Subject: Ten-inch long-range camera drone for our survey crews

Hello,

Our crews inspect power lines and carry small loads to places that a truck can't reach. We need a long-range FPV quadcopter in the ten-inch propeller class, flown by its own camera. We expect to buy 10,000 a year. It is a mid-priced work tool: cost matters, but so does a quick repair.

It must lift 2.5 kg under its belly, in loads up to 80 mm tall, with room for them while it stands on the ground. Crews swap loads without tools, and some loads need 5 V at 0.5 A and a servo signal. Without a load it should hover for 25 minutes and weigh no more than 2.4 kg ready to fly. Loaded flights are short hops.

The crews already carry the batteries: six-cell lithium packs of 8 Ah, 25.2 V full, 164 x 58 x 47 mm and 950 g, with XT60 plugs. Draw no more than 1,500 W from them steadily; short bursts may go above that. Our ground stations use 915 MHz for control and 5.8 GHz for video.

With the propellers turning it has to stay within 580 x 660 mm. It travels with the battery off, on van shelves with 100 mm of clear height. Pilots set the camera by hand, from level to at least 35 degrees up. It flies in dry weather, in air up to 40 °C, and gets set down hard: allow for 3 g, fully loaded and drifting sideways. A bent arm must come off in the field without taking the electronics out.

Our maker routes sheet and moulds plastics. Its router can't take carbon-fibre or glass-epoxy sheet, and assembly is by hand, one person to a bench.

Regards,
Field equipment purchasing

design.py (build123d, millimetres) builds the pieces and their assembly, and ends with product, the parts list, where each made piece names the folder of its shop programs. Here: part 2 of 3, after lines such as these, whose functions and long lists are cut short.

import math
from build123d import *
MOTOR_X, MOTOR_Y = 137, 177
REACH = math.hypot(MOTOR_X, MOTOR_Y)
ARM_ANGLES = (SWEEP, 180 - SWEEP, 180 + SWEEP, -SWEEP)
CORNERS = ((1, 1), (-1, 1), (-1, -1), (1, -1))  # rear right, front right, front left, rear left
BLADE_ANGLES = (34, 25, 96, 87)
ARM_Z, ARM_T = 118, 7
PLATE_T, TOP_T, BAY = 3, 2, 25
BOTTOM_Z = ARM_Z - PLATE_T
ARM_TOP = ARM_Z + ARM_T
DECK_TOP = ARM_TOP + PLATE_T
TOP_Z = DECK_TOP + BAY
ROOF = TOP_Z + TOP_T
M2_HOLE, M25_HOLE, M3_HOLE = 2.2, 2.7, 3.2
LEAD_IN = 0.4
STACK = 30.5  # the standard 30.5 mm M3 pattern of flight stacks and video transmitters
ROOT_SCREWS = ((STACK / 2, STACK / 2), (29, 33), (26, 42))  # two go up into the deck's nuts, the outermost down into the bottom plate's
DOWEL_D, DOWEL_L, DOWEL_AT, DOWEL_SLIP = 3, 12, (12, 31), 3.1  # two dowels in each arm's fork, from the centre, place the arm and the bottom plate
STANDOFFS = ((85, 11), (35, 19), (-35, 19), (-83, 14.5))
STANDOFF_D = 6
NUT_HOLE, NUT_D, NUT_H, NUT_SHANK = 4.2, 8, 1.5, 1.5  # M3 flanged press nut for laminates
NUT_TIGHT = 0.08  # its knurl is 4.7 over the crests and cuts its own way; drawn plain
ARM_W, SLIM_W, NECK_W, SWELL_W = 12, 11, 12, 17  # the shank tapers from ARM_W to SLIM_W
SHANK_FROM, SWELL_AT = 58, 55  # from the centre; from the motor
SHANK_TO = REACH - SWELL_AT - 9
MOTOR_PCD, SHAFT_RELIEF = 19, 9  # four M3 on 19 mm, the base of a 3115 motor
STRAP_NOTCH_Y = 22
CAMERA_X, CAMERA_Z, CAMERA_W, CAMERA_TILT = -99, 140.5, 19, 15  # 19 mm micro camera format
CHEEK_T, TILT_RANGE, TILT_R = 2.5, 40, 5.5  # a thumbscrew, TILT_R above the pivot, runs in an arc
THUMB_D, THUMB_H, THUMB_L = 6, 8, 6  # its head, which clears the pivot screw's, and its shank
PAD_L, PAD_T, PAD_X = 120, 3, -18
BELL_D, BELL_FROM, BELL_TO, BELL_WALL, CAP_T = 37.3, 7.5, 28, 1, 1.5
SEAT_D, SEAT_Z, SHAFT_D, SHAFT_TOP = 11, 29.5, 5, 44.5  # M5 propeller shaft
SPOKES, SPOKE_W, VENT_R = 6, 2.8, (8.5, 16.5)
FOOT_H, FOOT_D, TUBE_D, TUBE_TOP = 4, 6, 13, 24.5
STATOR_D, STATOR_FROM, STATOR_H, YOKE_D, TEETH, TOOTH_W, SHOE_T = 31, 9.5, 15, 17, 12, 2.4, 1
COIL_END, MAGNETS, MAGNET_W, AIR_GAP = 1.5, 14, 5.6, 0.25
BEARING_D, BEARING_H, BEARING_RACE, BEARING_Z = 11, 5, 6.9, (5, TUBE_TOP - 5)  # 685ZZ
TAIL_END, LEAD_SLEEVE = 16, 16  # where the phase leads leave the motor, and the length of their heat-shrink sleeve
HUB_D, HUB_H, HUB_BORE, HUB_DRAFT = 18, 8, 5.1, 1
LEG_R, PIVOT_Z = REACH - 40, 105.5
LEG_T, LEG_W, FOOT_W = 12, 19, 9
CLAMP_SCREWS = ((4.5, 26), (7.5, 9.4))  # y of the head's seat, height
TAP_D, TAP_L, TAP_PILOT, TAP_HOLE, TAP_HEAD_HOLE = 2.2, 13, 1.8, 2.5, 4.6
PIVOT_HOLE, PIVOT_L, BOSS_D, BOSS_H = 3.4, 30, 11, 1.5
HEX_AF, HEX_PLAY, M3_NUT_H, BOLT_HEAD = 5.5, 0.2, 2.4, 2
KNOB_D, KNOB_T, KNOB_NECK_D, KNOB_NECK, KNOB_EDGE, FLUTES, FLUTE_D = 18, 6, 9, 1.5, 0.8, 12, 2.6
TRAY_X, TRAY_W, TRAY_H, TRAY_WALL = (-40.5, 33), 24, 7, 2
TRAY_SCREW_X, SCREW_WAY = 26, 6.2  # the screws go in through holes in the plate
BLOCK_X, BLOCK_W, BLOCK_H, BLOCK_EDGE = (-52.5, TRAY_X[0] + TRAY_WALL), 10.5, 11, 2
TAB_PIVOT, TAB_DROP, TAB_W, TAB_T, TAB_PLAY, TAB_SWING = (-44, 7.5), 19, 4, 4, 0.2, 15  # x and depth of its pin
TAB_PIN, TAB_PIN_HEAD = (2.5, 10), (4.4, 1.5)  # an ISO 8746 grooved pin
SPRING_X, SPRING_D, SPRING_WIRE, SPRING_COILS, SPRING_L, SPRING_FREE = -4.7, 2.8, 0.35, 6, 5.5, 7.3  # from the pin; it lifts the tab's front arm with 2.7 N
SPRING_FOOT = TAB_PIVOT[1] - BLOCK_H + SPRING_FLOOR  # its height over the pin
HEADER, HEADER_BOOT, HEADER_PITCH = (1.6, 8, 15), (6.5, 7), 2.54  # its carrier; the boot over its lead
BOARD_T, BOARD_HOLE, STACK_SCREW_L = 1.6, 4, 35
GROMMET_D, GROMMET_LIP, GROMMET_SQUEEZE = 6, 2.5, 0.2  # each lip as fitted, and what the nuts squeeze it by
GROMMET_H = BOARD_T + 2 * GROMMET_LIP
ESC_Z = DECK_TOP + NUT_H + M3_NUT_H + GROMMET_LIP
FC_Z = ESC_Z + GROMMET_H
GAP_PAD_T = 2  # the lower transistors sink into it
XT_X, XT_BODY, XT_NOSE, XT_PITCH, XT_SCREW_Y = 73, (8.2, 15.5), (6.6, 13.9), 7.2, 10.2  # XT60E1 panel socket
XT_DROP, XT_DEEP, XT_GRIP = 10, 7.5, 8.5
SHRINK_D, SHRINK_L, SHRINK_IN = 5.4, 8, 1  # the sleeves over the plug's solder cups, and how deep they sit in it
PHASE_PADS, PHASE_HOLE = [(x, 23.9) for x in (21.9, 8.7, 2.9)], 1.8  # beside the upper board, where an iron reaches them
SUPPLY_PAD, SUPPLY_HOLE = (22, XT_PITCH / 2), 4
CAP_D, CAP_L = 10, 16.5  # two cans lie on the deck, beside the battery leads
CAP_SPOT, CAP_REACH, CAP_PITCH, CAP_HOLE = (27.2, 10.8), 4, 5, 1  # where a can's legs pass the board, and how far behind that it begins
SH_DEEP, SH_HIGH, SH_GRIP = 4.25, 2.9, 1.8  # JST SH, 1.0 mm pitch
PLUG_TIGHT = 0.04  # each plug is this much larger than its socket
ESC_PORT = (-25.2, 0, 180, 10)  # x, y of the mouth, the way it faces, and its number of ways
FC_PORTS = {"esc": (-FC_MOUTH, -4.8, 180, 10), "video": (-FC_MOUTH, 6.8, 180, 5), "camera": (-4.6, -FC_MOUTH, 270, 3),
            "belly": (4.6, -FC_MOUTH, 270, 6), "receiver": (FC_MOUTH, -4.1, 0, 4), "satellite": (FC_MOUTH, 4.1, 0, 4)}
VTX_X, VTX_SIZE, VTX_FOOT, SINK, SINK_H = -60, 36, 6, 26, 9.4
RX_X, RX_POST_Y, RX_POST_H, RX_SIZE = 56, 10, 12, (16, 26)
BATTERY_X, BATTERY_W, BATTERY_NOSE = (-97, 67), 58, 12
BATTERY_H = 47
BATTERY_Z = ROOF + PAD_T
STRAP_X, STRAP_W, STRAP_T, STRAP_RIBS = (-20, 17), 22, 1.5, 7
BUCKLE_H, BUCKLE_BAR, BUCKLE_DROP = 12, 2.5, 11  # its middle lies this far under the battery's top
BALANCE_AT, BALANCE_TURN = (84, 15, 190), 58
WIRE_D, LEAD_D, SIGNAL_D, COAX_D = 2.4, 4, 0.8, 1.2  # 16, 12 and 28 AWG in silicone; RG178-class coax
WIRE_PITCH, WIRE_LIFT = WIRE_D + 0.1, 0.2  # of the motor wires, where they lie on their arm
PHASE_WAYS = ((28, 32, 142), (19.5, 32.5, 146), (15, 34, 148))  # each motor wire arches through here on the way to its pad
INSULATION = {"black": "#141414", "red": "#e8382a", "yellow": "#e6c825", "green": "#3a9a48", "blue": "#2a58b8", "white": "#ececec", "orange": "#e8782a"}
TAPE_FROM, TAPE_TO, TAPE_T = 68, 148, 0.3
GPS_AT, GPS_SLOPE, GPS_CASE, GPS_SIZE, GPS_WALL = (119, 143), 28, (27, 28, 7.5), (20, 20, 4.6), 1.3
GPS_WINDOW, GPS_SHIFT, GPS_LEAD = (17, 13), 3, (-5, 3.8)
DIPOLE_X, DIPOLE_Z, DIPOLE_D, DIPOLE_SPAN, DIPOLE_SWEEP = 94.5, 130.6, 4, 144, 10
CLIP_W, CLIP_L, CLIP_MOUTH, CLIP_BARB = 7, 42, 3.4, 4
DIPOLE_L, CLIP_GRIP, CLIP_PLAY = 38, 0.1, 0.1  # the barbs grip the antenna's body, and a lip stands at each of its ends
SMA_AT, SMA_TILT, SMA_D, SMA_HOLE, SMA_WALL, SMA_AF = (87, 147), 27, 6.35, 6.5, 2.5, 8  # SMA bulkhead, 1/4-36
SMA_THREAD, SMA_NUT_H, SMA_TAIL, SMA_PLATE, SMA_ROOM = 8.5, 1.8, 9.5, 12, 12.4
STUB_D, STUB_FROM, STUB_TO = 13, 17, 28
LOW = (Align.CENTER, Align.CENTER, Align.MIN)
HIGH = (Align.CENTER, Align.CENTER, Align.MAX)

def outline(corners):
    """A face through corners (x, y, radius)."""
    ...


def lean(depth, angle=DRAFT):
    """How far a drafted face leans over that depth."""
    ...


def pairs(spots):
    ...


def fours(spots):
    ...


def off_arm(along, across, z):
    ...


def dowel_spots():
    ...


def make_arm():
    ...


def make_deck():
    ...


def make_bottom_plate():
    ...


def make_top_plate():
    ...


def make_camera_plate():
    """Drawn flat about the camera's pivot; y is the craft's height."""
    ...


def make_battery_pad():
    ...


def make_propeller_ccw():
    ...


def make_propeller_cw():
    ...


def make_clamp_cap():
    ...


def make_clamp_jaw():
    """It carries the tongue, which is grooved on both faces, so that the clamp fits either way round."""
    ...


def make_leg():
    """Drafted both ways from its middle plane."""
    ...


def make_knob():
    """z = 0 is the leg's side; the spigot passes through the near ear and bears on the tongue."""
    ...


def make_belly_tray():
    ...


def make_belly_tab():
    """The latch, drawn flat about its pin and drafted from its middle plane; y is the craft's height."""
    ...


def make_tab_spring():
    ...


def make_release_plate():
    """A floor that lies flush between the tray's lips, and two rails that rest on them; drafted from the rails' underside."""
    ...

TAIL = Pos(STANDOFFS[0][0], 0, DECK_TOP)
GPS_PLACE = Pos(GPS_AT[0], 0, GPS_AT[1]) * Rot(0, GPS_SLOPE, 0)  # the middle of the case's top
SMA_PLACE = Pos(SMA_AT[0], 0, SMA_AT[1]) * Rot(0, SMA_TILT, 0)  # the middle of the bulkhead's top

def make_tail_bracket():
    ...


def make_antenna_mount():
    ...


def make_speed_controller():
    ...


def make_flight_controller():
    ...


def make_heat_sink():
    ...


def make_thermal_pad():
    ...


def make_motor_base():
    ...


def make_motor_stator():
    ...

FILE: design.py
def make_motor_winding():
    """Twelve coils, the ring of links under them, and the three phase tails."""
    inner, outer, middle = YOKE_D / 2 + 0.5, STATOR_D / 2 - SHOE_T - 0.6, STATOR_FROM + STATOR_H / 2
    with BuildPart() as coil:
        for x, width in ((inner, 4.4), (outer, 6.4)):
            with BuildSketch(Plane.YZ.offset(x)):
                with Locations((0, middle)):
                    RectangleRounded(width, STATOR_H + 2 * COIL_END, 2)
        loft()
        with Locations((outer, 0, middle)):
            Box(2 * outer, TOOTH_W, STATOR_H, mode=Mode.SUBTRACT)
    with BuildPart() as winding:
        with PolarLocations(0, TEETH):
            add(coil.part)
        with BuildSketch(Plane.XY.offset(BELL_FROM + 0.2)):
            Circle(outer - 1.5)
            Circle(inner + 1, mode=Mode.SUBTRACT)
        extrude(amount=1)
        with BuildSketch(*[Plane.XZ.offset(y * WIRE_PITCH) for y in (-1, 0, 1)]):
            Polygon((-10.2, 8), (-11.8, 8), (-11.8, 3.4), (-13, 2.2), (-TAIL_END, 2.2), (-TAIL_END, 0.6), (-12.2, 0.6), (-10.2, 2.6), align=None)
        extrude(amount=0.8, both=True)
    return winding.part


def make_motor_sleeve():
    """Heat-shrink over the three leads, drawn in on the winding's tails."""
    with BuildPart() as sleeve:
        for start, length, size, mode in ((-1.5, LEAD_SLEEVE + 1.5, WIRE_D + 2 * WIRE_LIFT, Mode.ADD), (0, LEAD_SLEEVE, WIRE_D, Mode.SUBTRACT)):
            with BuildSketch(Plane.YZ.offset(-TAIL_END - start)):
                with Locations((0, WIRE_LIFT + WIRE_D / 2)):
                    SlotCenterToCenter(2 * WIRE_PITCH, size)
            extrude(amount=-length, mode=mode)
        with Locations((-TAIL_END, 0, WIRE_LIFT + WIRE_D / 2)):
            Box(4, 2 * WIRE_PITCH + 1.6, 1.6, mode=Mode.SUBTRACT)
    return sleeve.part


def make_motor_bell():
    rim, bore = BELL_D / 2, BELL_D / 2 - BELL_WALL
    with BuildPart() as bell:
        with BuildSketch(Plane.XZ):
            Polygon((bore, BELL_FROM), (rim, BELL_FROM), (rim, BELL_TO - 0.7), (rim - 0.7, BELL_TO), (SEAT_D / 2 + 1, BELL_TO), (SEAT_D / 2, BELL_TO + 1), (SEAT_D / 2, SEAT_Z),
                    (SHAFT_D / 2, SEAT_Z), (SHAFT_D / 2, TUBE_TOP), (BEARING_RACE / 2, TUBE_TOP), (SEAT_D / 2, BELL_TO - CAP_T), (bore, BELL_TO - CAP_T), align=None)
        revolve()
        with BuildSketch(Plane.XY.offset(BELL_TO)) as vents:
            Circle(VENT_R[1])
            Circle(VENT_R[0], mode=Mode.SUBTRACT)
            with PolarLocations(rim / 2, SPOKES):
                Rectangle(rim, SPOKE_W, mode=Mode.SUBTRACT)
            fillet(vents.vertices(), 1.2)
        extrude(amount=-CAP_T, mode=Mode.SUBTRACT)
        with Locations((0, 0, SEAT_Z)):  # serrations that grip the propeller
            with PolarLocations(SEAT_D / 2, 12):
                Box(4, 0.5, 0.5, rotation=(45, 0, 0), mode=Mode.SUBTRACT)
    return bell.part


def make_motor_magnet():
    with BuildPart() as magnet:
        with BuildSketch(Plane.XY.offset(STATOR_FROM)):
            Circle(BELL_D / 2 - BELL_WALL)
            Circle(STATOR_D / 2 + AIR_GAP, mode=Mode.SUBTRACT)
            Rectangle(BELL_D, MAGNET_W, align=(Align.MIN, Align.CENTER), mode=Mode.INTERSECT)
        extrude(amount=STATOR_H)
    return magnet.part


def make_motor_shaft():
    foot = BEARING_Z[0] - 0.5
    with BuildPart() as shaft:
        with BuildSketch(Plane.XZ):
            Polygon((1.5, foot), (SHAFT_D / 2, foot), (SHAFT_D / 2, SHAFT_TOP - 0.5), (SHAFT_D / 2 - 0.5, SHAFT_TOP), (1, SHAFT_TOP), (1, foot + 8), (1.5, foot + 7), align=None)
        revolve()
    return shaft.part


def ring(outside, bore, height):
    with BuildPart() as part:
        Cylinder(outside / 2, height, align=LOW)
        Cylinder(bore / 2, height, align=LOW, mode=Mode.SUBTRACT)
    return part.part


def make_bearing_outer():
    return ring(BEARING_D, BEARING_RACE + 0.1, BEARING_H)


def make_bearing_inner():
    return ring(BEARING_RACE, SHAFT_D, BEARING_H)


def make_shaft_washer():
    """Cupped over the shaft's end, it bears on the lower bearing's inner ring."""
    with BuildPart() as washer:
        add(ring(BEARING_RACE - 0.2, M3_HOLE, 1.5))
        with Locations((0, 0, 1)):
            Cylinder(SHAFT_D / 2 + 0.05, 1, align=LOW, mode=Mode.SUBTRACT)
    return washer.part


# ---------------------------------------------------------------- bought: fasteners
def screw(d, length, head_d, head_h, key, domed=False):
    """A socket screw: its head bears on z = 0, its shank points down."""
    tip = 0.12 * d
    with BuildPart() as part:
        with BuildSketch(Plane.XZ):
            with BuildLine():
                Polyline((0, head_h), (0, -length), (d / 2 - tip, -length), (d / 2, tip - length), (d / 2, 0), (head_d / 2, 0), (head_d / 2, head_h * (0.15 if domed else 0.9)))
                if domed:
                    RadiusArc((head_d / 2, 0.15 * head_h), (0.65 * key, head_h), -0.6 * head_d)
                    Line((0.65 * key, head_h), (0, head_h))
                else:
                    Polyline((head_d / 2, 0.9 * head_h), (head_d / 2 - 0.1 * head_h, head_h), (0, head_h))
            make_face()
        revolve()
        with BuildSketch(Plane.XY.offset(head_h)):
            RegularPolygon(key / 2, 6, major_radius=False)
        extrude(amount=-0.55 * head_h, mode=Mode.SUBTRACT)
    return part.part


def button_m3(length):
    return screw(3, length, 5.7, 1.65, 2, domed=True)


def cap_m3(length):
    return screw(3, length, 5.5, 3, 2.5)


def hexagon(across_flats, height, bore=0):
    with BuildPart() as part:
        with BuildSketch():
            RegularPolygon(across_flats / 2, 6, major_radius=False)
        extrude(amount=height)
        with BuildSketch(Plane.XZ):
            corner = 0.06 * across_flats
            Polygon((bore / 2, 0), (across_flats / 2, 0), (0.6 * across_flats, corner), (0.6 * across_flats, height - corner), (across_flats / 2, height), (bore / 2, height), align=None)
        revolve(mode=Mode.INTERSECT)
    return part.part


def make_pivot_bolt():
    with BuildPart() as bolt:
        Cylinder(1.5, PIVOT_L, align=HIGH)
        chamfer(bolt.edges().sort_by(Axis.Z)[0], 0.36)
        add(hexagon(HEX_AF, BOLT_HEAD))
    return bolt.part


def lock_nut(d, across_flats, flats, height):
    """A nut with a nylon insert in its crown."""
    crown = 0.47 * across_flats
    with BuildPart() as nut:
        add(hexagon(across_flats, flats, d))
        with BuildSketch(Plane.XZ):
            Polygon((d / 2, flats), (crown, flats), (crown, height - 0.6), (0.4 * across_flats, height), (d / 2, height), align=None)
        revolve()
    return nut.part


def make_press_nut():
    with BuildPart() as nut:
        Cylinder(NUT_D / 2, NUT_H, align=LOW)
        chamfer(nut.edges().sort_by(Axis.Z)[-1], 0.3)
        Cylinder((NUT_HOLE + NUT_TIGHT) / 2, NUT_SHANK, align=HIGH)
        Cylinder(1.5, 3 * NUT_H, mode=Mode.SUBTRACT)
    return nut.part


def make_dowel():
    with BuildPart() as dowel:
        Cylinder(DOWEL_D / 2, DOWEL_L, align=LOW)
        chamfer(dowel.edges().filter_by(GeomType.CIRCLE), 0.3)
    return dowel.part


def make_tab_pin():
    """Its ridges are drawn plain"""
    (d, length), (head_d, head_h) = TAB_PIN, TAB_PIN_HEAD
    with BuildPart() as pin:
        with BuildSketch(Plane.XZ):
            with BuildLine():
                TangentArc((0, head_h), (head_d / 2, 0), tangent=(1, 0))
                Polyline((head_d / 2, 0), (d / 2, 0), (d / 2, 0.3 * d - length), (0.38 * d, -length), (0, -length), (0, head_h))
            make_face()
        revolve()
    return pin.part


def make_thumbscrew():
    """Its head bears on z = 0, its shank points down."""
    with BuildPart() as thumb:
        Cylinder(THUMB_D / 2, THUMB_H, align=LOW)
        chamfer(thumb.edges().filter_by(GeomType.CIRCLE), 0.5)
        with PolarLocations(THUMB_D / 2, 16):  # the knurl
            Box(0.4, 0.4, 2 * THUMB_H, rotation=(0, 0, 45), mode=Mode.SUBTRACT)
        Cylinder(1, THUMB_L, align=HIGH)
    return thumb.part


def make_standoff():
    with BuildPart() as standoff:
        add(ring(STANDOFF_D, 3, BAY))
        chamfer(standoff.edges().filter_by(GeomType.CIRCLE), 0.2)
    return standoff.part


def make_receiver_post():
    with BuildPart() as post:
        Cylinder(0.59 * HEX_AF, RX_POST_H, align=LOW)
        chamfer(post.edges().filter_by(GeomType.CIRCLE), 0.08 * HEX_AF)
        with BuildSketch():
            RegularPolygon(HEX_AF / 2, 6, major_radius=False, rotation=30)
        extrude(amount=RX_POST_H, mode=Mode.INTERSECT)
        Cylinder(1.5, RX_POST_H, align=LOW, mode=Mode.SUBTRACT)
    return post.part


def make_grommet():
    with BuildPart() as grommet:
        with Locations((0, 0, -GROMMET_SQUEEZE)):
            add(ring(GROMMET_D, 3, GROMMET_H + 2 * GROMMET_SQUEEZE))
        chamfer(grommet.edges().filter_by(GeomType.CIRCLE).group_by(SortBy.RADIUS)[-1], LEAD_IN)
        with Locations((0, 0, GROMMET_LIP)):
            add(ring(GROMMET_D + 1, BOARD_HOLE, BOARD_T), mode=Mode.SUBTRACT)
    return grommet.part


# ---------------------------------------------------------------- bought: electrics
def signal_socket(ways):
    """JST SH side-entry socket; its mouth is at the origin and faces +x."""
    with BuildPart() as socket:
        Box(SH_DEEP, ways + 2, SH_HIGH, align=(Align.MAX, Align.CENTER, Align.MIN))
        with Locations((0, 0, SH_HIGH / 2)):
            Box(6.4, ways + 0.6, 1.9, mode=Mode.SUBTRACT)
            with Locations((0, 0, -0.45)):
                Box(6.4, ways + 1.3, 0.6, mode=Mode.SUBTRACT)  # keyways
    return socket.part


def signal_plug(ways):
    with BuildPart() as plug:
        with Locations((0, 0, SH_HIGH / 2)):
            Box(3.2, ways + 0.6 + PLUG_TIGHT, 1.9 + PLUG_TIGHT, align=(Align.MAX, Align.CENTER, Align.CENTER))
            Box(SH_GRIP, ways + 2, SH_HIGH - 0.2, align=(Align.MIN, Align.CENTER, Align.CENTER))
            with Locations((0, 0, -0.45)):
                Box(3.2, ways + 1.2, 0.5, align=(Align.MAX, Align.CENTER, Align.CENTER))
    return plug.part


def make_capacitor():
    """A radial can that lies along +x from the origin; its legs are bent up through the board, and clipped over it."""
    rise = ESC_Z + BOARD_T + 0.8 - DECK_TOP - CAP_D / 2
    with BuildPart() as capacitor:
        with BuildSketch(Plane.YZ):
            Circle(CAP_D / 2)
        extrude(amount=CAP_L)
        fillet(capacitor.edges().filter_by(GeomType.CIRCLE), 0.6)
        with Locations(Plane.YZ.offset(2)):  # the bead that holds its seal
            Torus(CAP_D / 2 + 0.3, 0.7, mode=Mode.SUBTRACT)
        with Locations(Plane.YZ.offset(CAP_L)):  # the scored vent
            with PolarLocations(0, 2, angular_range=180):
                Box(CAP_D - 3, 0.3, 0.3, mode=Mode.SUBTRACT)
        for y in (CAP_PITCH / 2, -CAP_PITCH / 2):
            with BuildLine():
                FilletPolyline((0, y, 0), (-CAP_REACH, y, 0), (-CAP_REACH, y, rise), radius=1)
            with BuildSketch(Plane.YZ):
                with Locations((y, 0)):
                    Circle(0.4)
            sweep()
    return capacitor.part


def xt60_section(size):
    """The XT60's outline, keyed by two bevels at its minus end."""
    x, y = size[0] / 2, size[1] / 2
    return outline([(x, y, 1.2), (-x, y, 1.2), (-x, 2.2 - y, 0.5), (2.2 - x, -y, 0.5), (x - 2.2, -y, 0.5), (x, 2.2 - y, 0.5)])


def make_power_socket():
    """Its flange lies under the top plate, at z = 0."""
    with BuildPart() as socket:
        with BuildSketch():
            RectangleRounded(11, 2 * XT_SCREW_Y + 6.6, 4)
            with Locations(*pairs([(0, XT_SCREW_Y)])):
                Circle(1.25, mode=Mode.SUBTRACT)
        extrude(amount=-3)
        with BuildSketch(Plane.XY.offset(TOP_T)):
            add(xt60_section(XT_BODY))
        extrude(amount=-TOP_T - XT_DROP)
        with BuildSketch(Plane.XY.offset(TOP_T)):
            add(xt60_section(XT_NOSE))
            with Locations(*pairs([(0, XT_PITCH / 2)])):
                Circle(1.75, mode=Mode.SUBTRACT)
        extrude(amount=-XT_DEEP, mode=Mode.SUBTRACT)
    return socket.part


def make_battery_plug():
    with BuildPart() as plug:
        with BuildSketch():
            add(xt60_section(XT_BODY))
        extrude(amount=XT_GRIP)
        with BuildSketch():
            add(xt60_section([size + PLUG_TIGHT for size in XT_NOSE]))
            with Locations(*pairs([(0, XT_PITCH / 2)])):
                Circle(1.75, mode=Mode.SUBTRACT)
        extrude(amount=-XT_DEEP)
        with Locations(*pairs([(0, XT_PITCH / 2)])):
            with Locations((0, 0, XT_GRIP)):
                Cylinder(SHRINK_D / 2, SHRINK_IN, align=HIGH, mode=Mode.SUBTRACT)
    return plug.part


def make_battery():
    front, back = BATTERY_X
    with BuildPart() as pack:
        with BuildSketch(Plane.YZ.offset(front)):
            RectangleRounded(BATTERY_W, BATTERY_H, 4)
        extrude(amount=back - front - BATTERY_NOSE)
        fillet(pack.faces().sort_by(Axis.X)[0].edges(), 3)
        for share, width, height, radius in ((1, BATTERY_W, BATTERY_H, 4), (0.35, BATTERY_W - 14, BATTERY_H - 3, 6), (0, BATTERY_W - 32, BATTERY_H - 10, 8)):
            with BuildSketch(Plane.YZ.offset(back - share * BATTERY_NOSE)):  # the wrap shrinks in over the cells' tabs
                RectangleRounded(width, height, radius)
        loft()
        with BuildSketch(Plane.YZ.offset(back - BATTERY_NOSE - 0.5)):  # the seam where the wrap laps over the end cap
            Rectangle(BATTERY_W + 1, BATTERY_H + 1)
            RectangleRounded(BATTERY_W - 0.8, BATTERY_H - 0.8, 3.6, mode=Mode.SUBTRACT)
        extrude(amount=-0.6, mode=Mode.SUBTRACT)
    return pack.part


def make_balance_plug():
    """A seven-way JST XH plug in its clip-on guard; the lead enters at the origin."""
    with BuildPart() as plug:
        Box(19, 16, 7, align=(Align.MIN, Align.CENTER, Align.CENTER))
        chamfer(plug.edges().filter_by(Axis.X), 1)
        Box(26, 13.5, 4.2, align=(Align.MIN, Align.CENTER, Align.CENTER))
        with Locations((10, 0, 3.5)):
            with GridLocations(3, 0, 4, 1):
                Box(1, 10, 0.8, mode=Mode.SUBTRACT)
    return plug.part


def make_strap():
    """A closed loop round battery and top plate, with its buckle on the -y side and its end lapped over on the other; z = 0 is the plate's underside."""
    low, high, side = BATTERY_Z - TOP_Z, BATTERY_Z - TOP_Z + BATTERY_H, BATTERY_W / 2
    def loop(out, lap=0.0):
        return outline([(STRAP_NOTCH_Y + 0.6 + 0.4 * out, -out, 1 + out), (side + out + lap, low + 1 - 0.4 * out, 2 + out), (side + out + lap, high + out, 4 + out),
                        (-side - out, high + out, 4 + out), (-side - out, low + 1 - 0.4 * out, 2 + out), (-STRAP_NOTCH_Y - 0.6 - 0.4 * out, -out, 1 + out)])
    with BuildPart() as strap:
        with BuildSketch(Plane.YZ):
            add(loop(STRAP_T, lap=2.5))
            add(loop(0), mode=Mode.SUBTRACT)
        extrude(amount=STRAP_W / 2, both=True)
        with Locations((0, 0, high + STRAP_T)):  # the ribs of its weave
            with GridLocations(STRAP_W / STRAP_RIBS, 0, STRAP_RIBS - 1, 1):
                Box(0.5, 2 * BATTERY_W, 0.5, rotation=(0, 45, 0), mode=Mode.SUBTRACT)
        with BuildSketch(Plane.XZ.offset(side + STRAP_T / 2)):
            with Locations((0, high - BUCKLE_DROP)):
                RectangleRounded(STRAP_W + 2 * BUCKLE_BAR, BUCKLE_H, BUCKLE_BAR)
                Rectangle(STRAP_W, BUCKLE_H - 2 * BUCKLE_BAR, mode=Mode.SUBTRACT)
        extrude(amount=BUCKLE_BAR)
    return strap.part


def make_tape_wrap():
    """Wound round an arm and the three wires that lie on it."""
    def skin(along, out):
        side = (ARM_W + (SLIM_W - ARM_W) * (along - SHANK_FROM) / (SHANK_TO - SHANK_FROM)) / 2 + out
        crown, top = 1.5 * WIRE_PITCH + 0.4 * out, ARM_T + WIRE_LIFT + WIRE_D + 0.1 + out
        return [(-side, -out), (side, -out), (side, ARM_T + 0.5 * out), (crown, top), (-crown, top), (-side, ARM_T + 0.5 * out)]
    with BuildPart() as wrap:
        for out, mode in ((TAPE_T, Mode.ADD), (0, Mode.SUBTRACT)):
            for along in (TAPE_FROM, TAPE_TO):
                with BuildSketch(Plane.YZ.offset(along - TAPE_FROM)):
                    Polygon(*skin(along, out), align=None)
            loft(ruled=True, mode=mode)
    return wrap.part


def make_camera():
    """It looks along -x; its pivot screws lie on the y axis."""
    with BuildPart() as camera:
        with BuildSketch(Plane.YZ.offset(-4)):
            RectangleRounded(CAMERA_W, CAMERA_W, 2.5)
        extrude(amount=10)
        with BuildSketch():
            Polygon((-4, 0), (-4, 7.5), (-7, 7), (-7, 6), (-10, 6), (-10, 7), (-14.5, 7), (-15, 6.5), (-15, 5), (-14.4, 4.6), (-15.4, 2.4), (-15.6, 0), align=None)
        revolve(axis=Axis.X)
        with Locations(*[Location((0, side * CAMERA_W / 2, z), (-90 * side, 0, 0)) for side in (1, -1) for z in (0, TILT_R)]):
            Hole(1, 4.5)
    return camera.part


def make_video_transmitter():
    """A board on four tapped feet, under a finned sink with its fan."""
    top = VTX_FOOT + BOARD_T
    with BuildPart() as unit:
        with BuildSketch(Plane.XY.offset(VTX_FOOT)):
            RectangleRounded(VTX_SIZE, VTX_SIZE, 3)
        extrude(amount=BOARD_T)
        with GridLocations(STACK, STACK, 2, 2):
            Cylinder(2.4, VTX_FOOT, align=LOW)
            Cylinder(1.5, top, align=LOW, mode=Mode.SUBTRACT)
        with Locations((0, 0, top)):
            Box(SINK, SINK, SINK_H, align=LOW)
        with Locations((0, 0, top + 1.5)):
            with GridLocations(2.8, 0, 7, 1):
                Box(1.4, SINK, 2.5, align=LOW, mode=Mode.SUBTRACT)
        with Locations((0, 0, top + SINK_H)):
            Cylinder(11.5, 4, align=HIGH, mode=Mode.SUBTRACT)
            Cylinder(5, 4, align=HIGH)
            with PolarLocations(7.8, 7):
                with Locations((0, 0, -2.4)):
                    Box(6.6, 0.5, 3.2, rotation=(35, 0, 0))
            with GridLocations(20, 20, 2, 2):
                Cylinder(1.8, 1.4, align=LOW)
        with Locations((VTX_SIZE / 2 - 2, FC_PORTS["video"][1], top), (VTX_SIZE / 2 - 2, -FC_PORTS["video"][1], top)):  # signal and antenna plugs
            Box(4, 7, SH_HIGH, align=LOW)
    return unit.part


def make_receiver():
    with BuildPart() as unit:
        with BuildSketch():
            RectangleRounded(*RX_SIZE, 2)
            with Locations(*pairs([(0, RX_POST_Y)])):
                Circle(M3_HOLE / 2, mode=Mode.SUBTRACT)
        extrude(amount=BOARD_T)
        with Locations((1.5, 1.5, BOARD_T)):
            Box(7, 8, 1.6, align=LOW)
        with Locations((2 - RX_SIZE[0] / 2, -3, BOARD_T)):  # signal plug
            Box(4, 6, SH_HIGH, align=LOW)
        with Locations((RX_SIZE[0] / 2 - 2, -GPS_LEAD[1], 0)):  # antenna plug
            Box(3, 3, 1.8, align=HIGH)
    return unit.part


def make_satellite_receiver():
    """The top of its ceramic patch is z = 0."""
    length, width, thick = GPS_SIZE
    with BuildPart() as unit:
        with BuildSketch():
            RectangleRounded(length - 1, width - 1, 1.5)
        extrude(amount=-2.4)
        with Locations((0, 0, -2.4)):
            Box(length, width, thick - 2.4, align=HIGH)
        with Locations((1.5, -3.5)):
            Cylinder(1.2, 0.4, mode=Mode.SUBTRACT)  # the patch's feed
    return unit.part


def make_receiver_antenna():
    """A T dipole along y, its limbs swept a little forward."""
    root, sleeve = CLIP_L / 2 + 1, 15
    limb = (DIPOLE_SPAN / 2 - root) / math.cos(math.radians(DIPOLE_SWEEP))
    with BuildPart() as antenna:
        Cylinder(DIPOLE_D / 2, DIPOLE_L, rotation=(90, 0, 0))
        Cylinder(0.6, 2 * root + 0.4, rotation=(90, 0, 0))
        for side in (1, -1):
            limb_place = Pos(0, side * root) * Rot(0, 0, side * DIPOLE_SWEEP) * Rot(-90 * side, 0, 0)
            with Locations(limb_place):
                Cylinder(0.55, limb - 1, align=LOW)
            with Locations(limb_place * Pos(0, 0, limb)):
                Cylinder(1.3, sleeve, align=HIGH)
        fillet([edge for edge in antenna.edges().filter_by(GeomType.CIRCLE) if math.isclose(edge.radius, 1.3)], 0.6)
    return antenna.part


def make_antenna_jack():
    """SMA bulkhead jack of the transmitter's pigtail; z = 0 is the top of the wall that it stands in."""
    with BuildPart() as jack:
        with Locations((0, 0, -SMA_WALL - 2)):
            add(hexagon(SMA_AF, 2))
        with Locations((0, 0, -SMA_WALL)):
            Cylinder(SMA_D / 2, SMA_WALL + SMA_THREAD, align=LOW)
        with Locations((0, 0, -SMA_TAIL)):
            Cylinder(1.5, SMA_TAIL, align=LOW)
    return jack.part


def make_video_antenna():
    nut = SMA_THREAD - 4.5
    with BuildPart() as antenna:
        with Locations((0, 0, STUB_FROM)):
            Cylinder(STUB_D / 2, STUB_TO - STUB_FROM, align=LOW)
        fillet(antenna.edges().filter_by(GeomType.CIRCLE), 1.8)
        with Locations((0, 0, nut)):
            add(hexagon(SMA_AF, 6))
            Cylinder(3.4, STUB_FROM - nut, align=LOW)
            Cylinder(SMA_D / 2, SMA_THREAD - nut, align=LOW, mode=Mode.SUBTRACT)
    return antenna.part


def make_belly_header():
    """A three-pin accessory header on its carrier, under the moulded boot of its lead; its back is x = 0, its top z = 0."""
    (thick, width, height), (boot, drop) = HEADER, HEADER_BOOT
    with BuildPart() as header:
        with BuildSketch(Plane.XZ):
            Polygon((0, 0), (-boot, 0), (1.5 - boot, -drop), (-thick, -drop - 1), (-thick, -height), (0, -height), align=None)
        extrude(amount=width / 2, both=True)
        with Locations(*[(-thick, 0, 0.2 - height + HEADER_PITCH * (k + 0.3)) for k in range(3)]):
            Box(1.5, HEADER_PITCH, 0.6 * HEADER_PITCH, align=(Align.MAX, Align.CENTER, Align.CENTER))
            Box(boot - thick, 0.64, 0.64, align=(Align.MAX, Align.CENTER, Align.CENTER))
    return header.part


# ---------------------------------------------------------------- wiring
def bends(corners, radius):
    """Points and headings of a run through the corners, each rounded to the radius."""
    corners = [Vector(c) for c in corners]
    ways = [(b - a).normalized() for a, b in zip(corners, corners[1:])]
    run = [(corners[0], ways[0])]
    for corner, before, after in zip(corners[1:], ways, ways[1:]):
        angle = math.radians(before.get_angle(after))
        back, half = radius * math.tan(angle / 2), (before + after).normalized()
        run.append((corner - before * back, before))
        if angle > 0.8:
            run.append((corner + (after - before).normalized() * radius * (1 / math.cos(angle / 2) - 1), half))
        run.append((corner + after * back, after))
    return [*run, (corners[-1], ways[-1])]


def loom(d, colours, corners, radius, pitch=0.0, last="frame", twists=True):
    """Wires that lie side by side along one run, in the order of their plug's pins."""
    run, across, sides = bends(corners, radius), Vector(0, 1, 0), []
    for _, way in run:
        level = Vector(0, 0, 1).cross(way)
        if level.length > 0.2 and (twists or not sides):
            across = level.normalized() * (-1 if sides and level.dot(across) < 0 else 1)
        sides.append(across)
    bodies = ["frame"] * (len(run) - 1) + [last]
    return [{"d": d, "finish": f"{INSULATION[colour]} rubber", "through": [[body, list(spot + side * pitch * (k - (len(colours) - 1) / 2)), list(way)] for body, (spot, way), side in zip(bodies, run, sides)]}
            for k, colour in enumerate(colours)]


def port_place(port, board_z):
    x, y, facing, _ = port
    return Pos(x, y, board_z + BOARD_T) * Rot(0, 0, facing)


def from_port(port, board_z, straight):
    """The back of a plug, and a corner straight out from it."""
    return [(port_place(port, board_z) * Pos(SH_GRIP + out, 0, SH_HIGH / 2)).position for out in (0, straight)]


def phase_wires(sx, sy):
    wires = []
    for k, (pad, over) in enumerate(zip(PHASE_PADS, PHASE_WAYS)):
        across, lying = (k - 1) * WIRE_PITCH, ARM_TOP + WIRE_LIFT + WIRE_D / 2
        corners = [off_arm(REACH - TAIL_END, across, lying), off_arm(TAPE_FROM - 4, across, lying), Vector(over), Vector(*pad, ESC_Z + BOARD_T + 1)]
        wires += loom(WIRE_D, ["black"], [(sx * p.X, sy * p.Y, p.Z) for p in corners], 8)
    return wires

def wiring():
    lead_z, pad_z, plug_top = DECK_TOP + LEAD_D / 2 + 0.2, ESC_Z + BOARD_T + LEAD_D / 2, ROOF + XT_GRIP - SHRINK_IN
    pack_end, pack_lead = BATTERY_X[1], BATTERY_Z + BATTERY_H - 8
    vtx_edge, vtx_z = VTX_X + VTX_SIZE / 2, DECK_TOP + VTX_FOOT + BOARD_T + SH_HIGH / 2
    rx_z, video_y, coax_z = DECK_TOP + RX_POST_H, FC_PORTS["video"][1], DECK_TOP + COAX_D / 2 + 0.2
    lens = Pos(CAMERA_X, 0, CAMERA_Z) * Rot(0, CAMERA_TILT, 0)
    gps = [(GPS_PLACE * Pos(*GPS_LEAD, z)).position for z in (-GPS_CASE[2] - 3.6, -GPS_WALL - GPS_SIZE[2])]
    jack = [(SMA_PLACE * Pos(0, 0, z)).position for z in ((coax_z - SMA_AT[1]) / math.cos(math.radians(SMA_TILT)), -SMA_TAIL)]
    balance = [(Pos(BALANCE_AT) * Rot(0, 0, BALANCE_TURN) * Pos(x, 0)).position for x in (-9, 0)]
    header_x = BLOCK_X[0] - HEADER_BOOT[0] / 2
    under_vtx = [(x, y, DECK_TOP + VTX_FOOT / 2) for x, y in ((-66, -22), (-66, 0), (-80, 0))]  # the camera's lead runs between the transmitter's feet, away from its fan
    cables = [wire for corner in CORNERS for wire in phase_wires(*corner)]
    for side, colour in ((1, "red"), (-1, "black")):
        y = side * XT_PITCH / 2
        cables += loom(LEAD_D, [colour], [(XT_X, y, TOP_Z - XT_DROP), (XT_X, y, lead_z), (54, y, lead_z), (41, y, pad_z), (SUPPLY_PAD[0], y, pad_z)], 12.5)
    cables += loom(LEAD_D, ["red"], [(pack_end, 9, pack_lead), (91, 1, 214), (95, -10, 184), (XT_X, XT_PITCH / 2, 181), (XT_X, XT_PITCH / 2, plug_top)], 12.2)
    cables += loom(LEAD_D, ["black"], [(pack_end, -1, pack_lead), (80, 13, 219), (104, 2, 197), (XT_X, -XT_PITCH / 2, 183), (XT_X, -XT_PITCH / 2, plug_top)], 12.2)
    cables += loom(1.2, ["red", *["black"] * 6], [(pack_end, 4, BALANCE_AT[2]), *balance], 8, 1.3)
    cables += loom(SIGNAL_D, [*["red", "black"] * 2, "yellow", "green", *["white"] * 4], [*from_port(ESC_PORT, ESC_Z, 5), *from_port(FC_PORTS["esc"], FC_Z, 11.5)[::-1]], 3.2, 1, twists=False)
    cables += loom(SIGNAL_D, ["red", "black", "yellow", "blue", "white"], [*from_port(FC_PORTS["video"], FC_Z, 9), (vtx_edge + 4, video_y, vtx_z), (vtx_edge, video_y, vtx_z)], 4, 1)
    cables += loom(SIGNAL_D, ["red", "black", "yellow"], [*from_port(FC_PORTS["camera"], FC_Z, 4.2), (-42, -25.5, 148), *under_vtx, *[(lens * Pos(x, 0)).position for x in (13, 6)]], 4, 1, "camera")
    cables += loom(SIGNAL_D, ["red", "red", "black", "black", "orange", "black"], [*from_port(FC_PORTS["belly"], FC_Z, 6), (-27, -26.5, 142), (-43, -27.5, 131), (header_x - 2, -18, 131), (header_x - 2, 0, 131), (header_x, 0, 120), (header_x, 0, BOTTOM_Z)], 5.5, 0.85)
    cables += loom(SIGNAL_D, ["red", "black", "blue", "white"], [*from_port(FC_PORTS["receiver"], FC_Z, 3), (33, -3, 149), (43, -3, rx_z + 3), (RX_X - RX_SIZE[0] / 2, -3, rx_z + 3)], 4, 1)
    cables += loom(SIGNAL_D, ["red", "blue", "white", "yellow"], [*from_port(FC_PORTS["satellite"], FC_Z, 2.5), (28, 4.1, 149.5), (44, 15, 148.5), (52, 17, 136), (62, 16, 135), (77, GPS_LEAD[1], gps[0].Z), *gps], 4.5, 1)
    cables += loom(COAX_D, ["black"], [(vtx_edge, -video_y, vtx_z), (vtx_edge + 4, -video_y, vtx_z), (-28, 0, coax_z), *jack], 5)
    cables += loom(COAX_D, ["black"], [(RX_X + RX_SIZE[0] / 2 - 0.5, -GPS_LEAD[1], rx_z - 0.9), (66, -GPS_LEAD[1], rx_z - 0.9), (70, -9, 136), (77, -GPS_LEAD[1], DIPOLE_Z), (DIPOLE_X - DIPOLE_D / 2, -GPS_LEAD[1], DIPOLE_Z)], 4)
    return cables


def thread(d, pitch, start, end, male=False):
    return {"male": male, "d": d, "pitch": pitch, "from": list(start), "to": list(end)}


def named(piece, *numbers):
    return [f"{piece}-{n}" for n in numbers]


def share(piece, each, k):
    """The copies of a piece that belong to corner k, counted from 1."""
    return named(piece, *range((k - 1) * each + 1, k * each + 1))


def each_step(copies, way, travel):
    return {"put": list(copies), "from": list(way), "travel": travel}


if __name__ == "__main__":
    FLIP, ALONG_Y = Rot(180, 0, 0), Rot(-90, 0, 0)
    arms = [Rot(0, 0, angle) for angle in ARM_ANGLES]
    motors = [arm * Pos(REACH, 0, ARM_TOP) for arm in arms]
    rotors = [Pos(sx * MOTOR_X, sy * MOTOR_Y, ARM_TOP) * Rot(0, 0, angle) for (sx, sy), angle in zip(CORNERS, BLADE_ANGLES)]
    legs = [arm * Pos(LEG_R, 0, PIVOT_Z) for arm in arms]
    clamps = [legs[0] * Rot(0, 0, 180), *legs[1:]]  # the rear right clamp is fitted the other way round
    knobs = [leg * Pos(0, -LEG_W / 2) * Rot(90, 0, 0) for leg in legs]
    stack, posts = fours(ROOT_SCREWS[:1]), pairs(STANDOFFS)
    vtx_feet = pairs([(VTX_X - STACK / 2, STACK / 2), (VTX_X + STACK / 2, STACK / 2)])
    rx_posts = pairs([(RX_X, RX_POST_Y)])
    ports = [(ESC_PORT, ESC_Z), *[(port, FC_Z) for port in FC_PORTS.values()]]
    port_places = {ways: [port_place(port, z) for port, z in ports if port[3] == ways] for ways in (10, 6, 5, 4, 3)}
    tab_place = Pos(TAB_PIVOT[0], 0, BOTTOM_Z - TAB_PIVOT[1])
    spring_place = tab_place * Pos(SPRING_X, 0, SPRING_FOOT)
    camera_place = Pos(CAMERA_X, 0, CAMERA_Z) * Rot(0, CAMERA_TILT, 0)

    arm, camera_plate = make_arm(), make_camera_plate()
    propeller_cw, propeller_ccw = make_propeller_cw(), make_propeller_ccw()
    clamp_cap, clamp_jaw, leg, knob = make_clamp_cap(), make_clamp_jaw(), make_leg(), make_knob()
    base, stator, winding, bell, magnet, shaft = make_motor_base(), make_motor_stator(), make_motor_winding(), make_motor_bell(), make_motor_magnet(), make_motor_shaft()
    outer, inner, shaft_washer, motor_sleeve = make_bearing_outer(), make_bearing_inner(), make_shaft_washer(), make_motor_sleeve()
    press_nut, dowel, standoff, grommet, pivot_bolt = make_press_nut(), make_dowel(), make_standoff(), make_grommet(), make_pivot_bolt()
    propeller_nut, pivot_nut = lock_nut(SHAFT_D, 8, 4.7, 6.2), lock_nut(3, HEX_AF, M3_NUT_H, 4)
    m3_nut, rx_post, strap, tape = hexagon(HEX_AF, M3_NUT_H, 3), make_receiver_post(), make_strap(), make_tape_wrap()
    button_6, button_8, button_10, cap_6, cap_16, stack_screw = button_m3(6), button_m3(8), button_m3(10), cap_m3(6), cap_m3(16), cap_m3(STACK_SCREW_L)
    tapping, m2_screw, m25_screw = screw(TAP_D, TAP_L, 4.2, 1.8, 1.5, domed=True), screw(2, 6, 3.8, 2, 1.5), screw(2.5, 5, 4.7, 1.4, 1.5, domed=True)
    capacitor, shrink, thumbscrew = make_capacitor(), ring(SHRINK_D, LEAD_D, SHRINK_L), make_thumbscrew()
    sockets, plugs = {ways: signal_socket(ways) for ways in port_places}, {ways: signal_plug(ways) for ways in port_places}

    assembly = Compound(children=[
        Pos(0, 0, ARM_TOP) * make_deck(),  # Deck-1
        Pos(0, 0, BOTTOM_Z) * make_bottom_plate(),  # Bottom plate-1
        Pos(0, 0, TOP_Z) * make_top_plate(),  # Top plate-1
        *[place * (Pos(0, 0, ARM_Z) if sx == sy else Pos(0, 0, ARM_TOP) * FLIP) * arm for place, (sx, sy) in zip(arms, CORNERS)],  # Arm
        *[Pos(CAMERA_X, y, CAMERA_Z) * Rot(90, 0, 0) * camera_plate for y in (CAMERA_W / 2 + CHEEK_T, -CAMERA_W / 2)],  # Camera plate
        Pos(PAD_X, 0, ROOF) * make_battery_pad(),  # Battery pad-1
        *[Pos(x, y, DECK_TOP) * press_nut for x, y in fours(ROOT_SCREWS[:2])],  # Press nut
        *[Pos(x, y, BOTTOM_Z) * FLIP * press_nut for x, y in fours(ROOT_SCREWS[2:])],  # Press nut
        *[Pos(x, 0, ARM_Z) * press_nut for x in (TRAY_SCREW_X, -TRAY_SCREW_X)],  # Press nut
        *[Pos(x, y, DECK_TOP - DOWEL_L) * dowel for x, y in dowel_spots()],  # Dowel
        *[Pos(x, y, BOTTOM_Z) * FLIP * stack_screw for x, y in stack],  # Stack screw
        *[Pos(x, y, BOTTOM_Z) * FLIP * cap_16 for x, y in fours(ROOT_SCREWS[1:2])],  # Arm screw
        *[Pos(x, y, DECK_TOP) * cap_16 for x, y in fours(ROOT_SCREWS[2:])],  # Arm screw
        *[Pos(x, y, DECK_TOP) * standoff for x, y in posts[2:6]],  # Middle standoff
        *[Pos(x, y, DECK_TOP) * standoff for x, y in (*posts[:2], *posts[6:])],  # End standoff
        *[Pos(x, y, ARM_TOP) * FLIP * button_8 for x, y in (*posts, *rx_posts)],  # Deck screw
        *[Pos(x, y, ROOF) * button_8 for x, y in posts],  # Top screw
        *[place * base for place in motors],  # Motor base
        *[place * stator for place in motors],  # Motor stator
        *[place * winding for place in motors],  # Motor winding
        *[place * motor_sleeve for place in motors],  # Motor lead sleeve
        *[place * Pos(0, 0, z) * outer for place in motors for z in BEARING_Z],  # Motor bearing outer ring
        *[place * Pos(0, 0, z) * inner for place in rotors for z in BEARING_Z],  # Motor bearing inner ring
        *[place * Rot(0, 0, 10) * bell for place in rotors],  # Motor bell
        *[place * Rot(0, 0, 360 * k / MAGNETS) * magnet for place in rotors for k in range(MAGNETS)],  # Motor magnet
        *[place * shaft for place in rotors],  # Motor shaft
        *[place * Pos(0, 0, BEARING_Z[0] - 1.5) * shaft_washer for place in rotors],  # Motor shaft washer
        *[place * Pos(0, 0, BEARING_Z[0] - 1.5) * FLIP * button_6 for place in rotors],  # Motor shaft screw
        *[place * Rot(0, 0, a) * Pos(MOTOR_PCD / 2, 0, -ARM_T) * FLIP * button_10 for place in motors for a in (45, 135, 225, 315)],  # Motor screw
        *[place * Pos(0, 0, SEAT_Z) * propeller_cw for place in rotors[::2]],  # Propeller CW
        *[place * Pos(0, 0, SEAT_Z) * propeller_ccw for place in rotors[1::2]],  # Propeller CCW
        *[place * Pos(0, 0, SEAT_Z + HUB_H) * propeller_nut for place in rotors],  # Propeller nut
        *[place * Pos(TAPE_FROM, 0, ARM_Z) * tape for place in arms],  # Tape wrap
        *[place * clamp_cap for place in clamps],  # Clamp cap
        *[place * clamp_jaw for place in clamps],  # Clamp jaw
        *[place * Pos(0, y, z) * ALONG_Y * tapping for place in clamps for y, z in CLAMP_SCREWS],  # Tapping screw
        *[place * leg for place in legs],  # Leg
        *[place * Pos(0, LEG_W / 2 + BOSS_H - M3_NUT_H - LEAD_IN) * ALONG_Y * pivot_nut for place in legs],  # Pivot nut
        *[place * knob for place in knobs],  # Knob
        *[place * Pos(0, 0, KNOB_NECK + KNOB_T - BOLT_HEAD) * pivot_bolt for place in knobs],  # Pivot bolt
        Pos(0, 0, BOTTOM_Z) * make_belly_tray(),  # Belly tray-1
        tab_place * Rot(90, 0, 0) * make_belly_tab(),  # Belly tab-1
        tab_place * Pos(0, BLOCK_W / 2 - lean(TAB_PIVOT[1] - TAB_PIN_HEAD[0] / 2)) * ALONG_Y * make_tab_pin(),  # Tab pin-1
        spring_place * make_tab_spring(),  # Tab spring-1
        Pos(0, 0, BOTTOM_Z) * make_release_plate(),  # Release plate-1
        *[Pos(x, 0, BOTTOM_Z - TRAY_WALL) * FLIP * button_8 for x in (TRAY_SCREW_X, -TRAY_SCREW_X)],  # Tray screw
        Pos(BLOCK_X[0], 0, BOTTOM_Z) * make_belly_header(),  # Belly header-1
        Pos(0, 0, ESC_Z) * make_thermal_pad(),  # Thermal pad-1
        Pos(0, 0, ESC_Z - GAP_PAD_T) * make_heat_sink(),  # Heat sink-1
        Pos(0, 0, ESC_Z) * make_speed_controller(),  # Speed controller-1
        Pos(0, 0, FC_Z) * make_flight_controller(),  # Flight controller-1
        *[Pos(x, y, z - GROMMET_LIP) * grommet for z in (ESC_Z, FC_Z) for x, y in stack],  # Grommet
        *[Pos(x, y, z) * m3_nut for z in (DECK_TOP + NUT_H, FC_Z + BOARD_T + GROMMET_LIP) for x, y in stack],  # Stack nut
        *[Pos(x + CAP_REACH, y, DECK_TOP + CAP_D / 2) * capacitor for x, y in pairs([CAP_SPOT])],  # Capacitor
        *[place * sockets[10] for place in port_places[10]],  # Stack socket
        *[place * plugs[10] for place in port_places[10]],  # Stack plug
        *[place * sockets[6] for place in port_places[6]],  # Belly socket
        *[place * plugs[6] for place in port_places[6]],  # Belly plug
        *[place * sockets[5] for place in port_places[5]],  # Video socket
        *[place * plugs[5] for place in port_places[5]],  # Video plug
        *[place * sockets[4] for place in port_places[4]],  # Signal socket
        *[place * plugs[4] for place in port_places[4]],  # Signal plug
        *[place * sockets[3] for place in port_places[3]],  # Three-way socket
        *[place * plugs[3] for place in port_places[3]],  # Three-way plug
        Pos(VTX_X, 0, DECK_TOP) * make_video_transmitter(),  # Video transmitter-1
        *[Pos(x, y, ARM_TOP) * FLIP * button_8 for x, y in vtx_feet],  # Transmitter screw
        *[Pos(x, y, DECK_TOP) * rx_post for x, y in rx_posts],  # Receiver post
        Pos(RX_X, 0, DECK_TOP + RX_POST_H) * make_receiver(),  # Receiver-1
        *[Pos(x, y, DECK_TOP + RX_POST_H + BOARD_T) * cap_6 for x, y in rx_posts],  # Receiver screw
        camera_place * make_camera(),  # Camera-1
        *[camera_place * Pos(0, side * (CAMERA_W / 2 + CHEEK_T), 0) * Rot(-90 * side, 0, 0) * m2_screw for side in (1, -1)],  # Camera screw
        *[camera_place * Pos(0, side * (CAMERA_W / 2 + CHEEK_T), TILT_R) * Rot(-90 * side, 0, 0) * thumbscrew for side in (1, -1)],  # Thumbscrew
        TAIL * make_tail_bracket(),  # Tail bracket-1
        TAIL * make_antenna_mount(),  # Antenna mount-1
        GPS_PLACE * Pos(0, GPS_SHIFT, -GPS_WALL) * make_satellite_receiver(),  # Satellite receiver-1
        Pos(DIPOLE_X, 0, DIPOLE_Z) * make_receiver_antenna(),  # Receiver antenna-1
        SMA_PLACE * make_antenna_jack(),  # Antenna jack-1
        SMA_PLACE * hexagon(SMA_AF, SMA_NUT_H, SMA_D),  # Antenna nut-1
        SMA_PLACE * make_video_antenna(),  # Video antenna-1
        Pos(XT_X, 0, TOP_Z) * make_power_socket(),  # Power socket-1
        *[Pos(x, y, ROOF) * m25_screw for x, y in pairs([(XT_X, XT_SCREW_Y)])],  # Socket screw
        Pos(0, 0, BATTERY_Z + BATTERY_H / 2) * make_battery(),  # Battery-1
        Pos(XT_X, 0, ROOF) * make_battery_plug(),  # Battery plug-1
        Pos(XT_X, XT_PITCH / 2, ROOF + XT_GRIP - SHRINK_IN) * shrink,  # Plus sleeve-1
        Pos(XT_X, -XT_PITCH / 2, ROOF + XT_GRIP - SHRINK_IN) * shrink,  # Minus sleeve-1
        Pos(BALANCE_AT) * Rot(0, 0, BALANCE_TURN) * make_balance_plug(),  # Balance plug-1
        *[Pos(x, 0, TOP_Z) * strap for x in STRAP_X],  # Strap
    ])

    UP, DOWN, FOUR = (0, 0, 1), (0, 0, -1), (1, 2, 3, 4)
    outward = [Vector(1, 0, 0).rotate(Axis.Z, angle) for angle in ARM_ANGLES]
    leftward = [Vector(0, 1, 0).rotate(Axis.Z, angle) for angle in ARM_ANGLES]
    cap_side = [-leftward[0], *leftward[1:]]
    sma_way = Vector(0, 0, 1).rotate(Axis.Y, SMA_TILT)
    propellers = ["Propeller CW-1", "Propeller CCW-1", "Propeller CW-2", "Propeller CCW-2"]
    MOTOR = "brushless outrunner motor 3115, 900 KV, shaft 5, 25.2 V 58 A"
    LAMINATE = {"material": "phenolic laminate", "finish": "#1c1d1e plastic"}
    PROPELLER = {"material": "PA6-GF30", "finish": "#2a2b2c plastic", "grams": 16}
    PACK_PLUG = "XT60 female connector with sleeved solder cups, 60 A, 120 A burst"
    GREY = {"material": "PA6-GF30", "finish": "#cfd1d0 plastic"}  # a UV-stabilised grade
    POLYURETHANE = {"material": "TPU", "finish": "#18181a plastic"}  # 60 Shore D
    BLACK_STEEL = {"finish": "blackened steel"}
    PLUGS = {"Stack": 10, "Belly": 6, "Video": 5, "Signal": 4, "Three-way": 3}
    fc_plugs = ["Stack plug-2", "Video plug-1", "Three-way plug-1", "Belly plug-1", *named("Signal plug", 1, 2)]
    fc_sockets = [plug.replace("plug", "socket") for plug in fc_plugs]
    post_names = [*named("End standoff", 1, 2), *named("Middle standoff", *FOUR), *named("End standoff", 3, 4), *named("Receiver post", 1, 2)]

    def turning(k):
        return [*named("Motor bell", k), *named("Motor shaft", k), *named("Motor shaft washer", k), *named("Motor shaft screw", k),
                *share("Motor bearing inner ring", 2, k), *share("Motor magnet", MAGNETS, k)]

    def standing(k):
        return [*named("Motor base", k), *named("Motor stator", k), *named("Motor winding", k), *named("Motor lead sleeve", k), *share("Motor bearing outer ring", 2, k)]

    def port_way(port):
        return Vector(1, 0, 0).rotate(Axis.Z, port[2])

    product = {
        "name": "Ten-inch long-range FPV quadcopter with folding legs",
        "yearly": 10000,
        "pieces": {
            "Deck": {"folder": "deck", **LAMINATE},
            "Bottom plate": {"folder": "bottom_plate", **LAMINATE},
            "Top plate": {"folder": "top_plate", **LAMINATE},
            "Arm": {"folder": "arm", "material": "aluminium 7075-T6", "finish": "black anodised"},
            "Camera plate": {"folder": "camera_plate", **LAMINATE},
            "Battery pad": {"folder": "battery_pad", "material": "rubber", "finish": "black rubber"},
            "Clamp cap": {"folder": "clamp_cap", **GREY},
            "Clamp jaw": {"folder": "clamp_jaw", **GREY},
            "Leg": {"folder": "leg", **GREY},
            "Knob": {"folder": "knob", **GREY},
            "Belly tray": {"folder": "belly_tray", **GREY},
            "Belly tab": {"folder": "belly_tab", **GREY},
            "Tab spring": {"folder": "tab_spring", "material": "stainless steel 304", "finish": "stainless steel"},
            "Release plate": {"folder": "release_plate", **GREY},
            "Heat sink": {"folder": "heat_sink", "material": "aluminium 6063-T6", "finish": "red anodised"},
            "Thermal pad": {"bought": "silicone thermal gap pad 2 mm, 6 W/mK, insulating, adhesive on both faces", "material": "silicone", "finish": "#2a2a2e rubber", "grams": 5},
            "Tail bracket": {"folder": "tail_bracket", **POLYURETHANE},
            "Antenna mount": {"folder": "antenna_mount", **POLYURETHANE},
            "Speed controller": {"folder": "speed_controller", "material": "FR4", "finish": "black plastic"},
            "Flight controller": {"folder": "flight_controller", "material": "FR4", "finish": "black plastic"},
            "Propeller CW": {"bought": "three-blade propeller 10 x 5, clockwise, bore 5, balanced", **PROPELLER},
            "Propeller CCW": {"bought": "three-blade propeller 10 x 5, anticlockwise, bore 5, balanced", **PROPELLER},
            "Motor base": {"bought": MOTOR, "material": "aluminium 7075", "finish": "black anodised", "grams": 9,
                           "threads": [thread(3, 0.5, spot.position, spot.position + (0, 0, FOOT_H)) for spot in PolarLocations(MOTOR_PCD / 2, 4, 45)]},
            "Motor stator": {"bought": MOTOR, "material": "silicon steel", "finish": "#3c5a2e paint", "grams": 29},
            "Motor winding": {"bought": MOTOR, "material": "copper", "finish": "copper", "grams": 20},
            "Motor lead sleeve": {"bought": MOTOR, "material": "polyolefin", "finish": "#101112 plastic", "grams": 0.1},
            "Motor bearing outer ring": {"bought": MOTOR, "material": "bearing steel", "finish": "steel", "grams": 1.3},
            "Motor bearing inner ring": {"bought": MOTOR, "material": "bearing steel", "finish": "steel", "grams": 0.7},
            "Motor bell": {"bought": MOTOR, "material": "aluminium and steel", "finish": "black anodised", "grams": 23},
            "Motor magnet": {"bought": MOTOR, "material": "neodymium", "finish": "nickel", "grams": 1.2},
            "Motor shaft": {"bought": MOTOR, "material": "steel", "finish": "steel", "grams": 5.5,
                            "threads": [thread(SHAFT_D, 0.8, (0, 0, SEAT_Z + 4), (0, 0, SHAFT_TOP), male=True), thread(3, 0.5, (0, 0, BEARING_Z[0] - 0.5), (0, 0, BEARING_Z[0] + 6))]},
            "Motor shaft washer": {"bought": MOTOR, "material": "brass", "finish": "brass", "grams": 0.3},
            "Motor shaft screw": {"bought": MOTOR, "material": "steel", "finish": "blackened steel", "grams": 0.5, "threads": [thread(3, 0.5, (0, 0, 0), (0, 0, -6), male=True)]},
            "Press nut": {"bought": "knurled press nut M3 for laminates, flange 8", "material": "steel", "finish": "zinc steel", "grams": 0.6, "threads": [thread(3, 0.5, (0, 0, -NUT_SHANK), (0, 0, NUT_H))]},
            "Stack screw": {"bought": f"socket head cap screw M3 x {STACK_SCREW_L}, threaded to the head, with thread lock patch", "material": "steel", "finish": "steel", "grams": 2.1,
                            "threads": [thread(3, 0.5, (0, 0, 0), (0, 0, -STACK_SCREW_L), male=True)]},
            "Dowel": {"bought": f"ISO2338 {DOWEL_D}x{DOWEL_L}", "finish": "stainless steel"},
            "Arm screw": {"bought": "ISO4762 M3x16 with thread lock patch", "finish": "steel"},
            "Deck screw": {"bought": "ISO7380 M3x8 with thread lock patch", **BLACK_STEEL},
            "Top screw": {"bought": "ISO7380 M3x8 with thread lock patch", **BLACK_STEEL},
            "Transmitter screw": {"bought": "ISO7380 M3x8 with thread lock patch", **BLACK_STEEL},
            "Motor screw": {"bought": "ISO7380 M3x10 with thread lock patch", **BLACK_STEEL},
            "Tray screw": {"bought": "ISO7380 M3x8 with nylon patch", **BLACK_STEEL},
            "Receiver screw": {"bought": "ISO4762 M3x6 with thread lock patch", **BLACK_STEEL},
            "Camera screw": {"bought": "ISO4762 M2x6 with nylon patch", **BLACK_STEEL},
            "Thumbscrew": {"bought": f"knurled thumbscrew M2 x {THUMB_L}, head {THUMB_D} x {THUMB_H}, with nylon patch", "material": "stainless steel", "finish": "stainless steel", "grams": 1.9,
                           "threads": [thread(2, 0.4, (0, 0, 0), (0, 0, -THUMB_L), male=True)]},
            "Socket screw": {"bought": "ISO7380 M2.5x5 with thread lock patch", "finish": "steel"},
            "Tapping screw": {"bought": f"TAPPING {TAP_D}x{TAP_L}"},
            "Tab pin": {"bought": "grooved pin 2.5 x 10, round head, steel, ISO 8746", "material": "mild steel", "grams": 0.49, **BLACK_STEEL},
            "Pivot bolt": {"bought": f"ISO4017 M3x{PIVOT_L}"},
            "Pivot nut": {"bought": "ISO10511 M3"},
            "Propeller nut": {"bought": "ISO7040 M5", **BLACK_STEEL},
            "Stack nut": {"bought": "nylon hexagon nut M3", "material": "PA6", "finish": "black plastic", "grams": 0.05, "threads": [thread(3, 0.5, (0, 0, 0), (0, 0, M3_NUT_H))]},
            **{name: {"bought": "aluminium round spacer M3 x 25, threaded, outside 6", "material": "aluminium", "finish": finish, "grams": 1.5, "threads": [thread(3, 0.5, (0, 0, 0), (0, 0, BAY))]}
               for name, finish in (("Middle standoff", "plain aluminium"), ("End standoff", "black anodised"))},
            "Receiver post": {"bought": "hexagon standoff M3 x 12, female-female, 5.5 across flats, brass", "material": "brass", "finish": "brass", "grams": 2.11,
                              "threads": [thread(3, 0.5, (0, 0, z), (0, 0, RX_POST_H / 2)) for z in (0, RX_POST_H)]},
            "Grommet": {"bought": "silicone damping grommet M3 for a 4 mm board hole", "material": "silicone", "finish": "#e0702a rubber", "grams": 0.15},
            "Tape wrap": {"bought": "PVC insulating tape 105 C, wound", "material": "PVC", "finish": "#101112 plastic", "grams": 1.2, "flexible": True},
            "Strap": {"bought": "woven hook-and-loop battery strap 22 x 300 with buckle", "material": "fabric", "finish": "#2c2c2c fabric", "grams": 6},
            "Capacitor": {"bought": "hybrid polymer capacitor 560 uF 35 V, 10 x 16.5, sleeved, 5.8 A ripple, 125 C", "material": "aluminium", "finish": "#16204a plastic", "grams": 2},
            **{f"{name} socket": {"bought": f"JST SH socket SM{ways:02d}B-SRSS-TB, {ways} ways, 1 A", "material": "PA6", "finish": "#efe9dc plastic", "grams": ways / 50} for name, ways in PLUGS.items()},
            **{f"{name} plug": {"bought": f"JST SH plug SHR-{ways:02d}V, {ways} ways, 1 A", "material": "PBT", "finish": "white plastic", "grams": ways / 100} for name, ways in PLUGS.items()},
            "Video transmitter": {"bought": "5.8 GHz video transmitter 3 W, 7 to 36 V, with heat sink and fan", "material": "aluminium", "finish": "#3a3c3e paint", "grams": 22,
                                  "threads": [thread(3, 0.5, (x, y, 0), (x, y, VTX_FOOT + BOARD_T)) for x, y in stack]},
            "Receiver": {"bought": "915 MHz radio control receiver 5 V 0.1 A", "material": "FR4", "finish": "#7a5a38 plastic", "grams": 3},
            "Camera": {"bought": "FPV micro camera 19 x 19, 5 V 0.2 A", "material": "ABS", "finish": "black plastic", "grams": 8,
                       "threads": [thread(2, 0.4, (0, side * CAMERA_W / 2, z), (0, side * (CAMERA_W / 2 - 4.5), z)) for side in (1, -1) for z in (0, TILT_R)]},
            "Satellite receiver": {"bought": "GNSS module 20 x 20 with patch antenna, 5 V 0.05 A", "material": "ceramic", "finish": "#eee8da plastic", "grams": 6},
            "Receiver antenna": {"bought": "915 MHz T dipole antenna with coaxial lead", "material": "PVC", "finish": "black plastic", "grams": 3},
            "Antenna jack": {"bought": "SMA bulkhead jack on a coaxial pigtail", "material": "brass", "finish": "gold", "grams": 3, "threads": [thread(SMA_D, 0.706, (0, 0, 0), (0, 0, SMA_THREAD), male=True)]},
            "Antenna nut": {"bought": "SMA panel nut 1/4-36", "material": "brass", "finish": "blackened steel", "grams": 0.4, "threads": [thread(SMA_D, 0.706, (0, 0, 0), (0, 0, SMA_NUT_H))]},
            "Video antenna": {"bought": "5.8 GHz stub antenna with SMA plug", "material": "ABS", "finish": "black plastic", "grams": 5, "threads": [thread(SMA_D, 0.706, (0, 0, SMA_THREAD - 4.5), (0, 0, SMA_THREAD))]},
            "Belly header": {"bought": "three-pin accessory header 2.54 on a lead, 5 V 1 A", "material": "PBT", "finish": "black plastic", "grams": 0.8},
            "Power socket": {"bought": "XT60E1-M panel connector, 60 A, 120 A burst", "material": "PA6", "finish": "#f0b020 plastic", "grams": 6,
                             "threads": [thread(2.5, 0.45, (x, y, 0), (x, y, -3)) for x, y in pairs([(0, XT_SCREW_Y)])]},
            "Battery": {"bought": "lithium polymer battery 6S 22.2 V 8 Ah 25 C", "material": "lithium polymer cells in PVC wrap", "finish": "#0c1012 plastic", "grams": 950},
            "Battery plug": {"bought": PACK_PLUG, "material": "PA6", "finish": "#f0b020 plastic", "grams": 4},
            **{f"{pole} sleeve": {"bought": PACK_PLUG, "material": "polyolefin", "finish": finish, "grams": 0.1} for pole, finish in (("Plus", "#b0202c plastic"), ("Minus", "black plastic"))},
            "Balance plug": {"bought": "JST XH balance plug, 7 ways, in a guard", "material": "PA6", "finish": "#dfe1e2 plastic", "grams": 2},
        },
        "bodies": {
            "frame": ["Deck-1"],
            **{f"rotor {k}": [*turning(k), propellers[k - 1], f"Propeller nut-{k}"] for k in FOUR},
            **{f"leg {k}": [f"Leg-{k}", f"Pivot nut-{k}"] for k in FOUR},
            **{f"knob {k}": [f"Knob-{k}", f"Pivot bolt-{k}"] for k in FOUR},
            "camera": ["Camera-1", *named("Camera screw", 1, 2), *named("Thumbscrew", 1, 2)],
            "tab": ["Belly tab-1"],
            "release plate": ["Release plate-1"],
        },
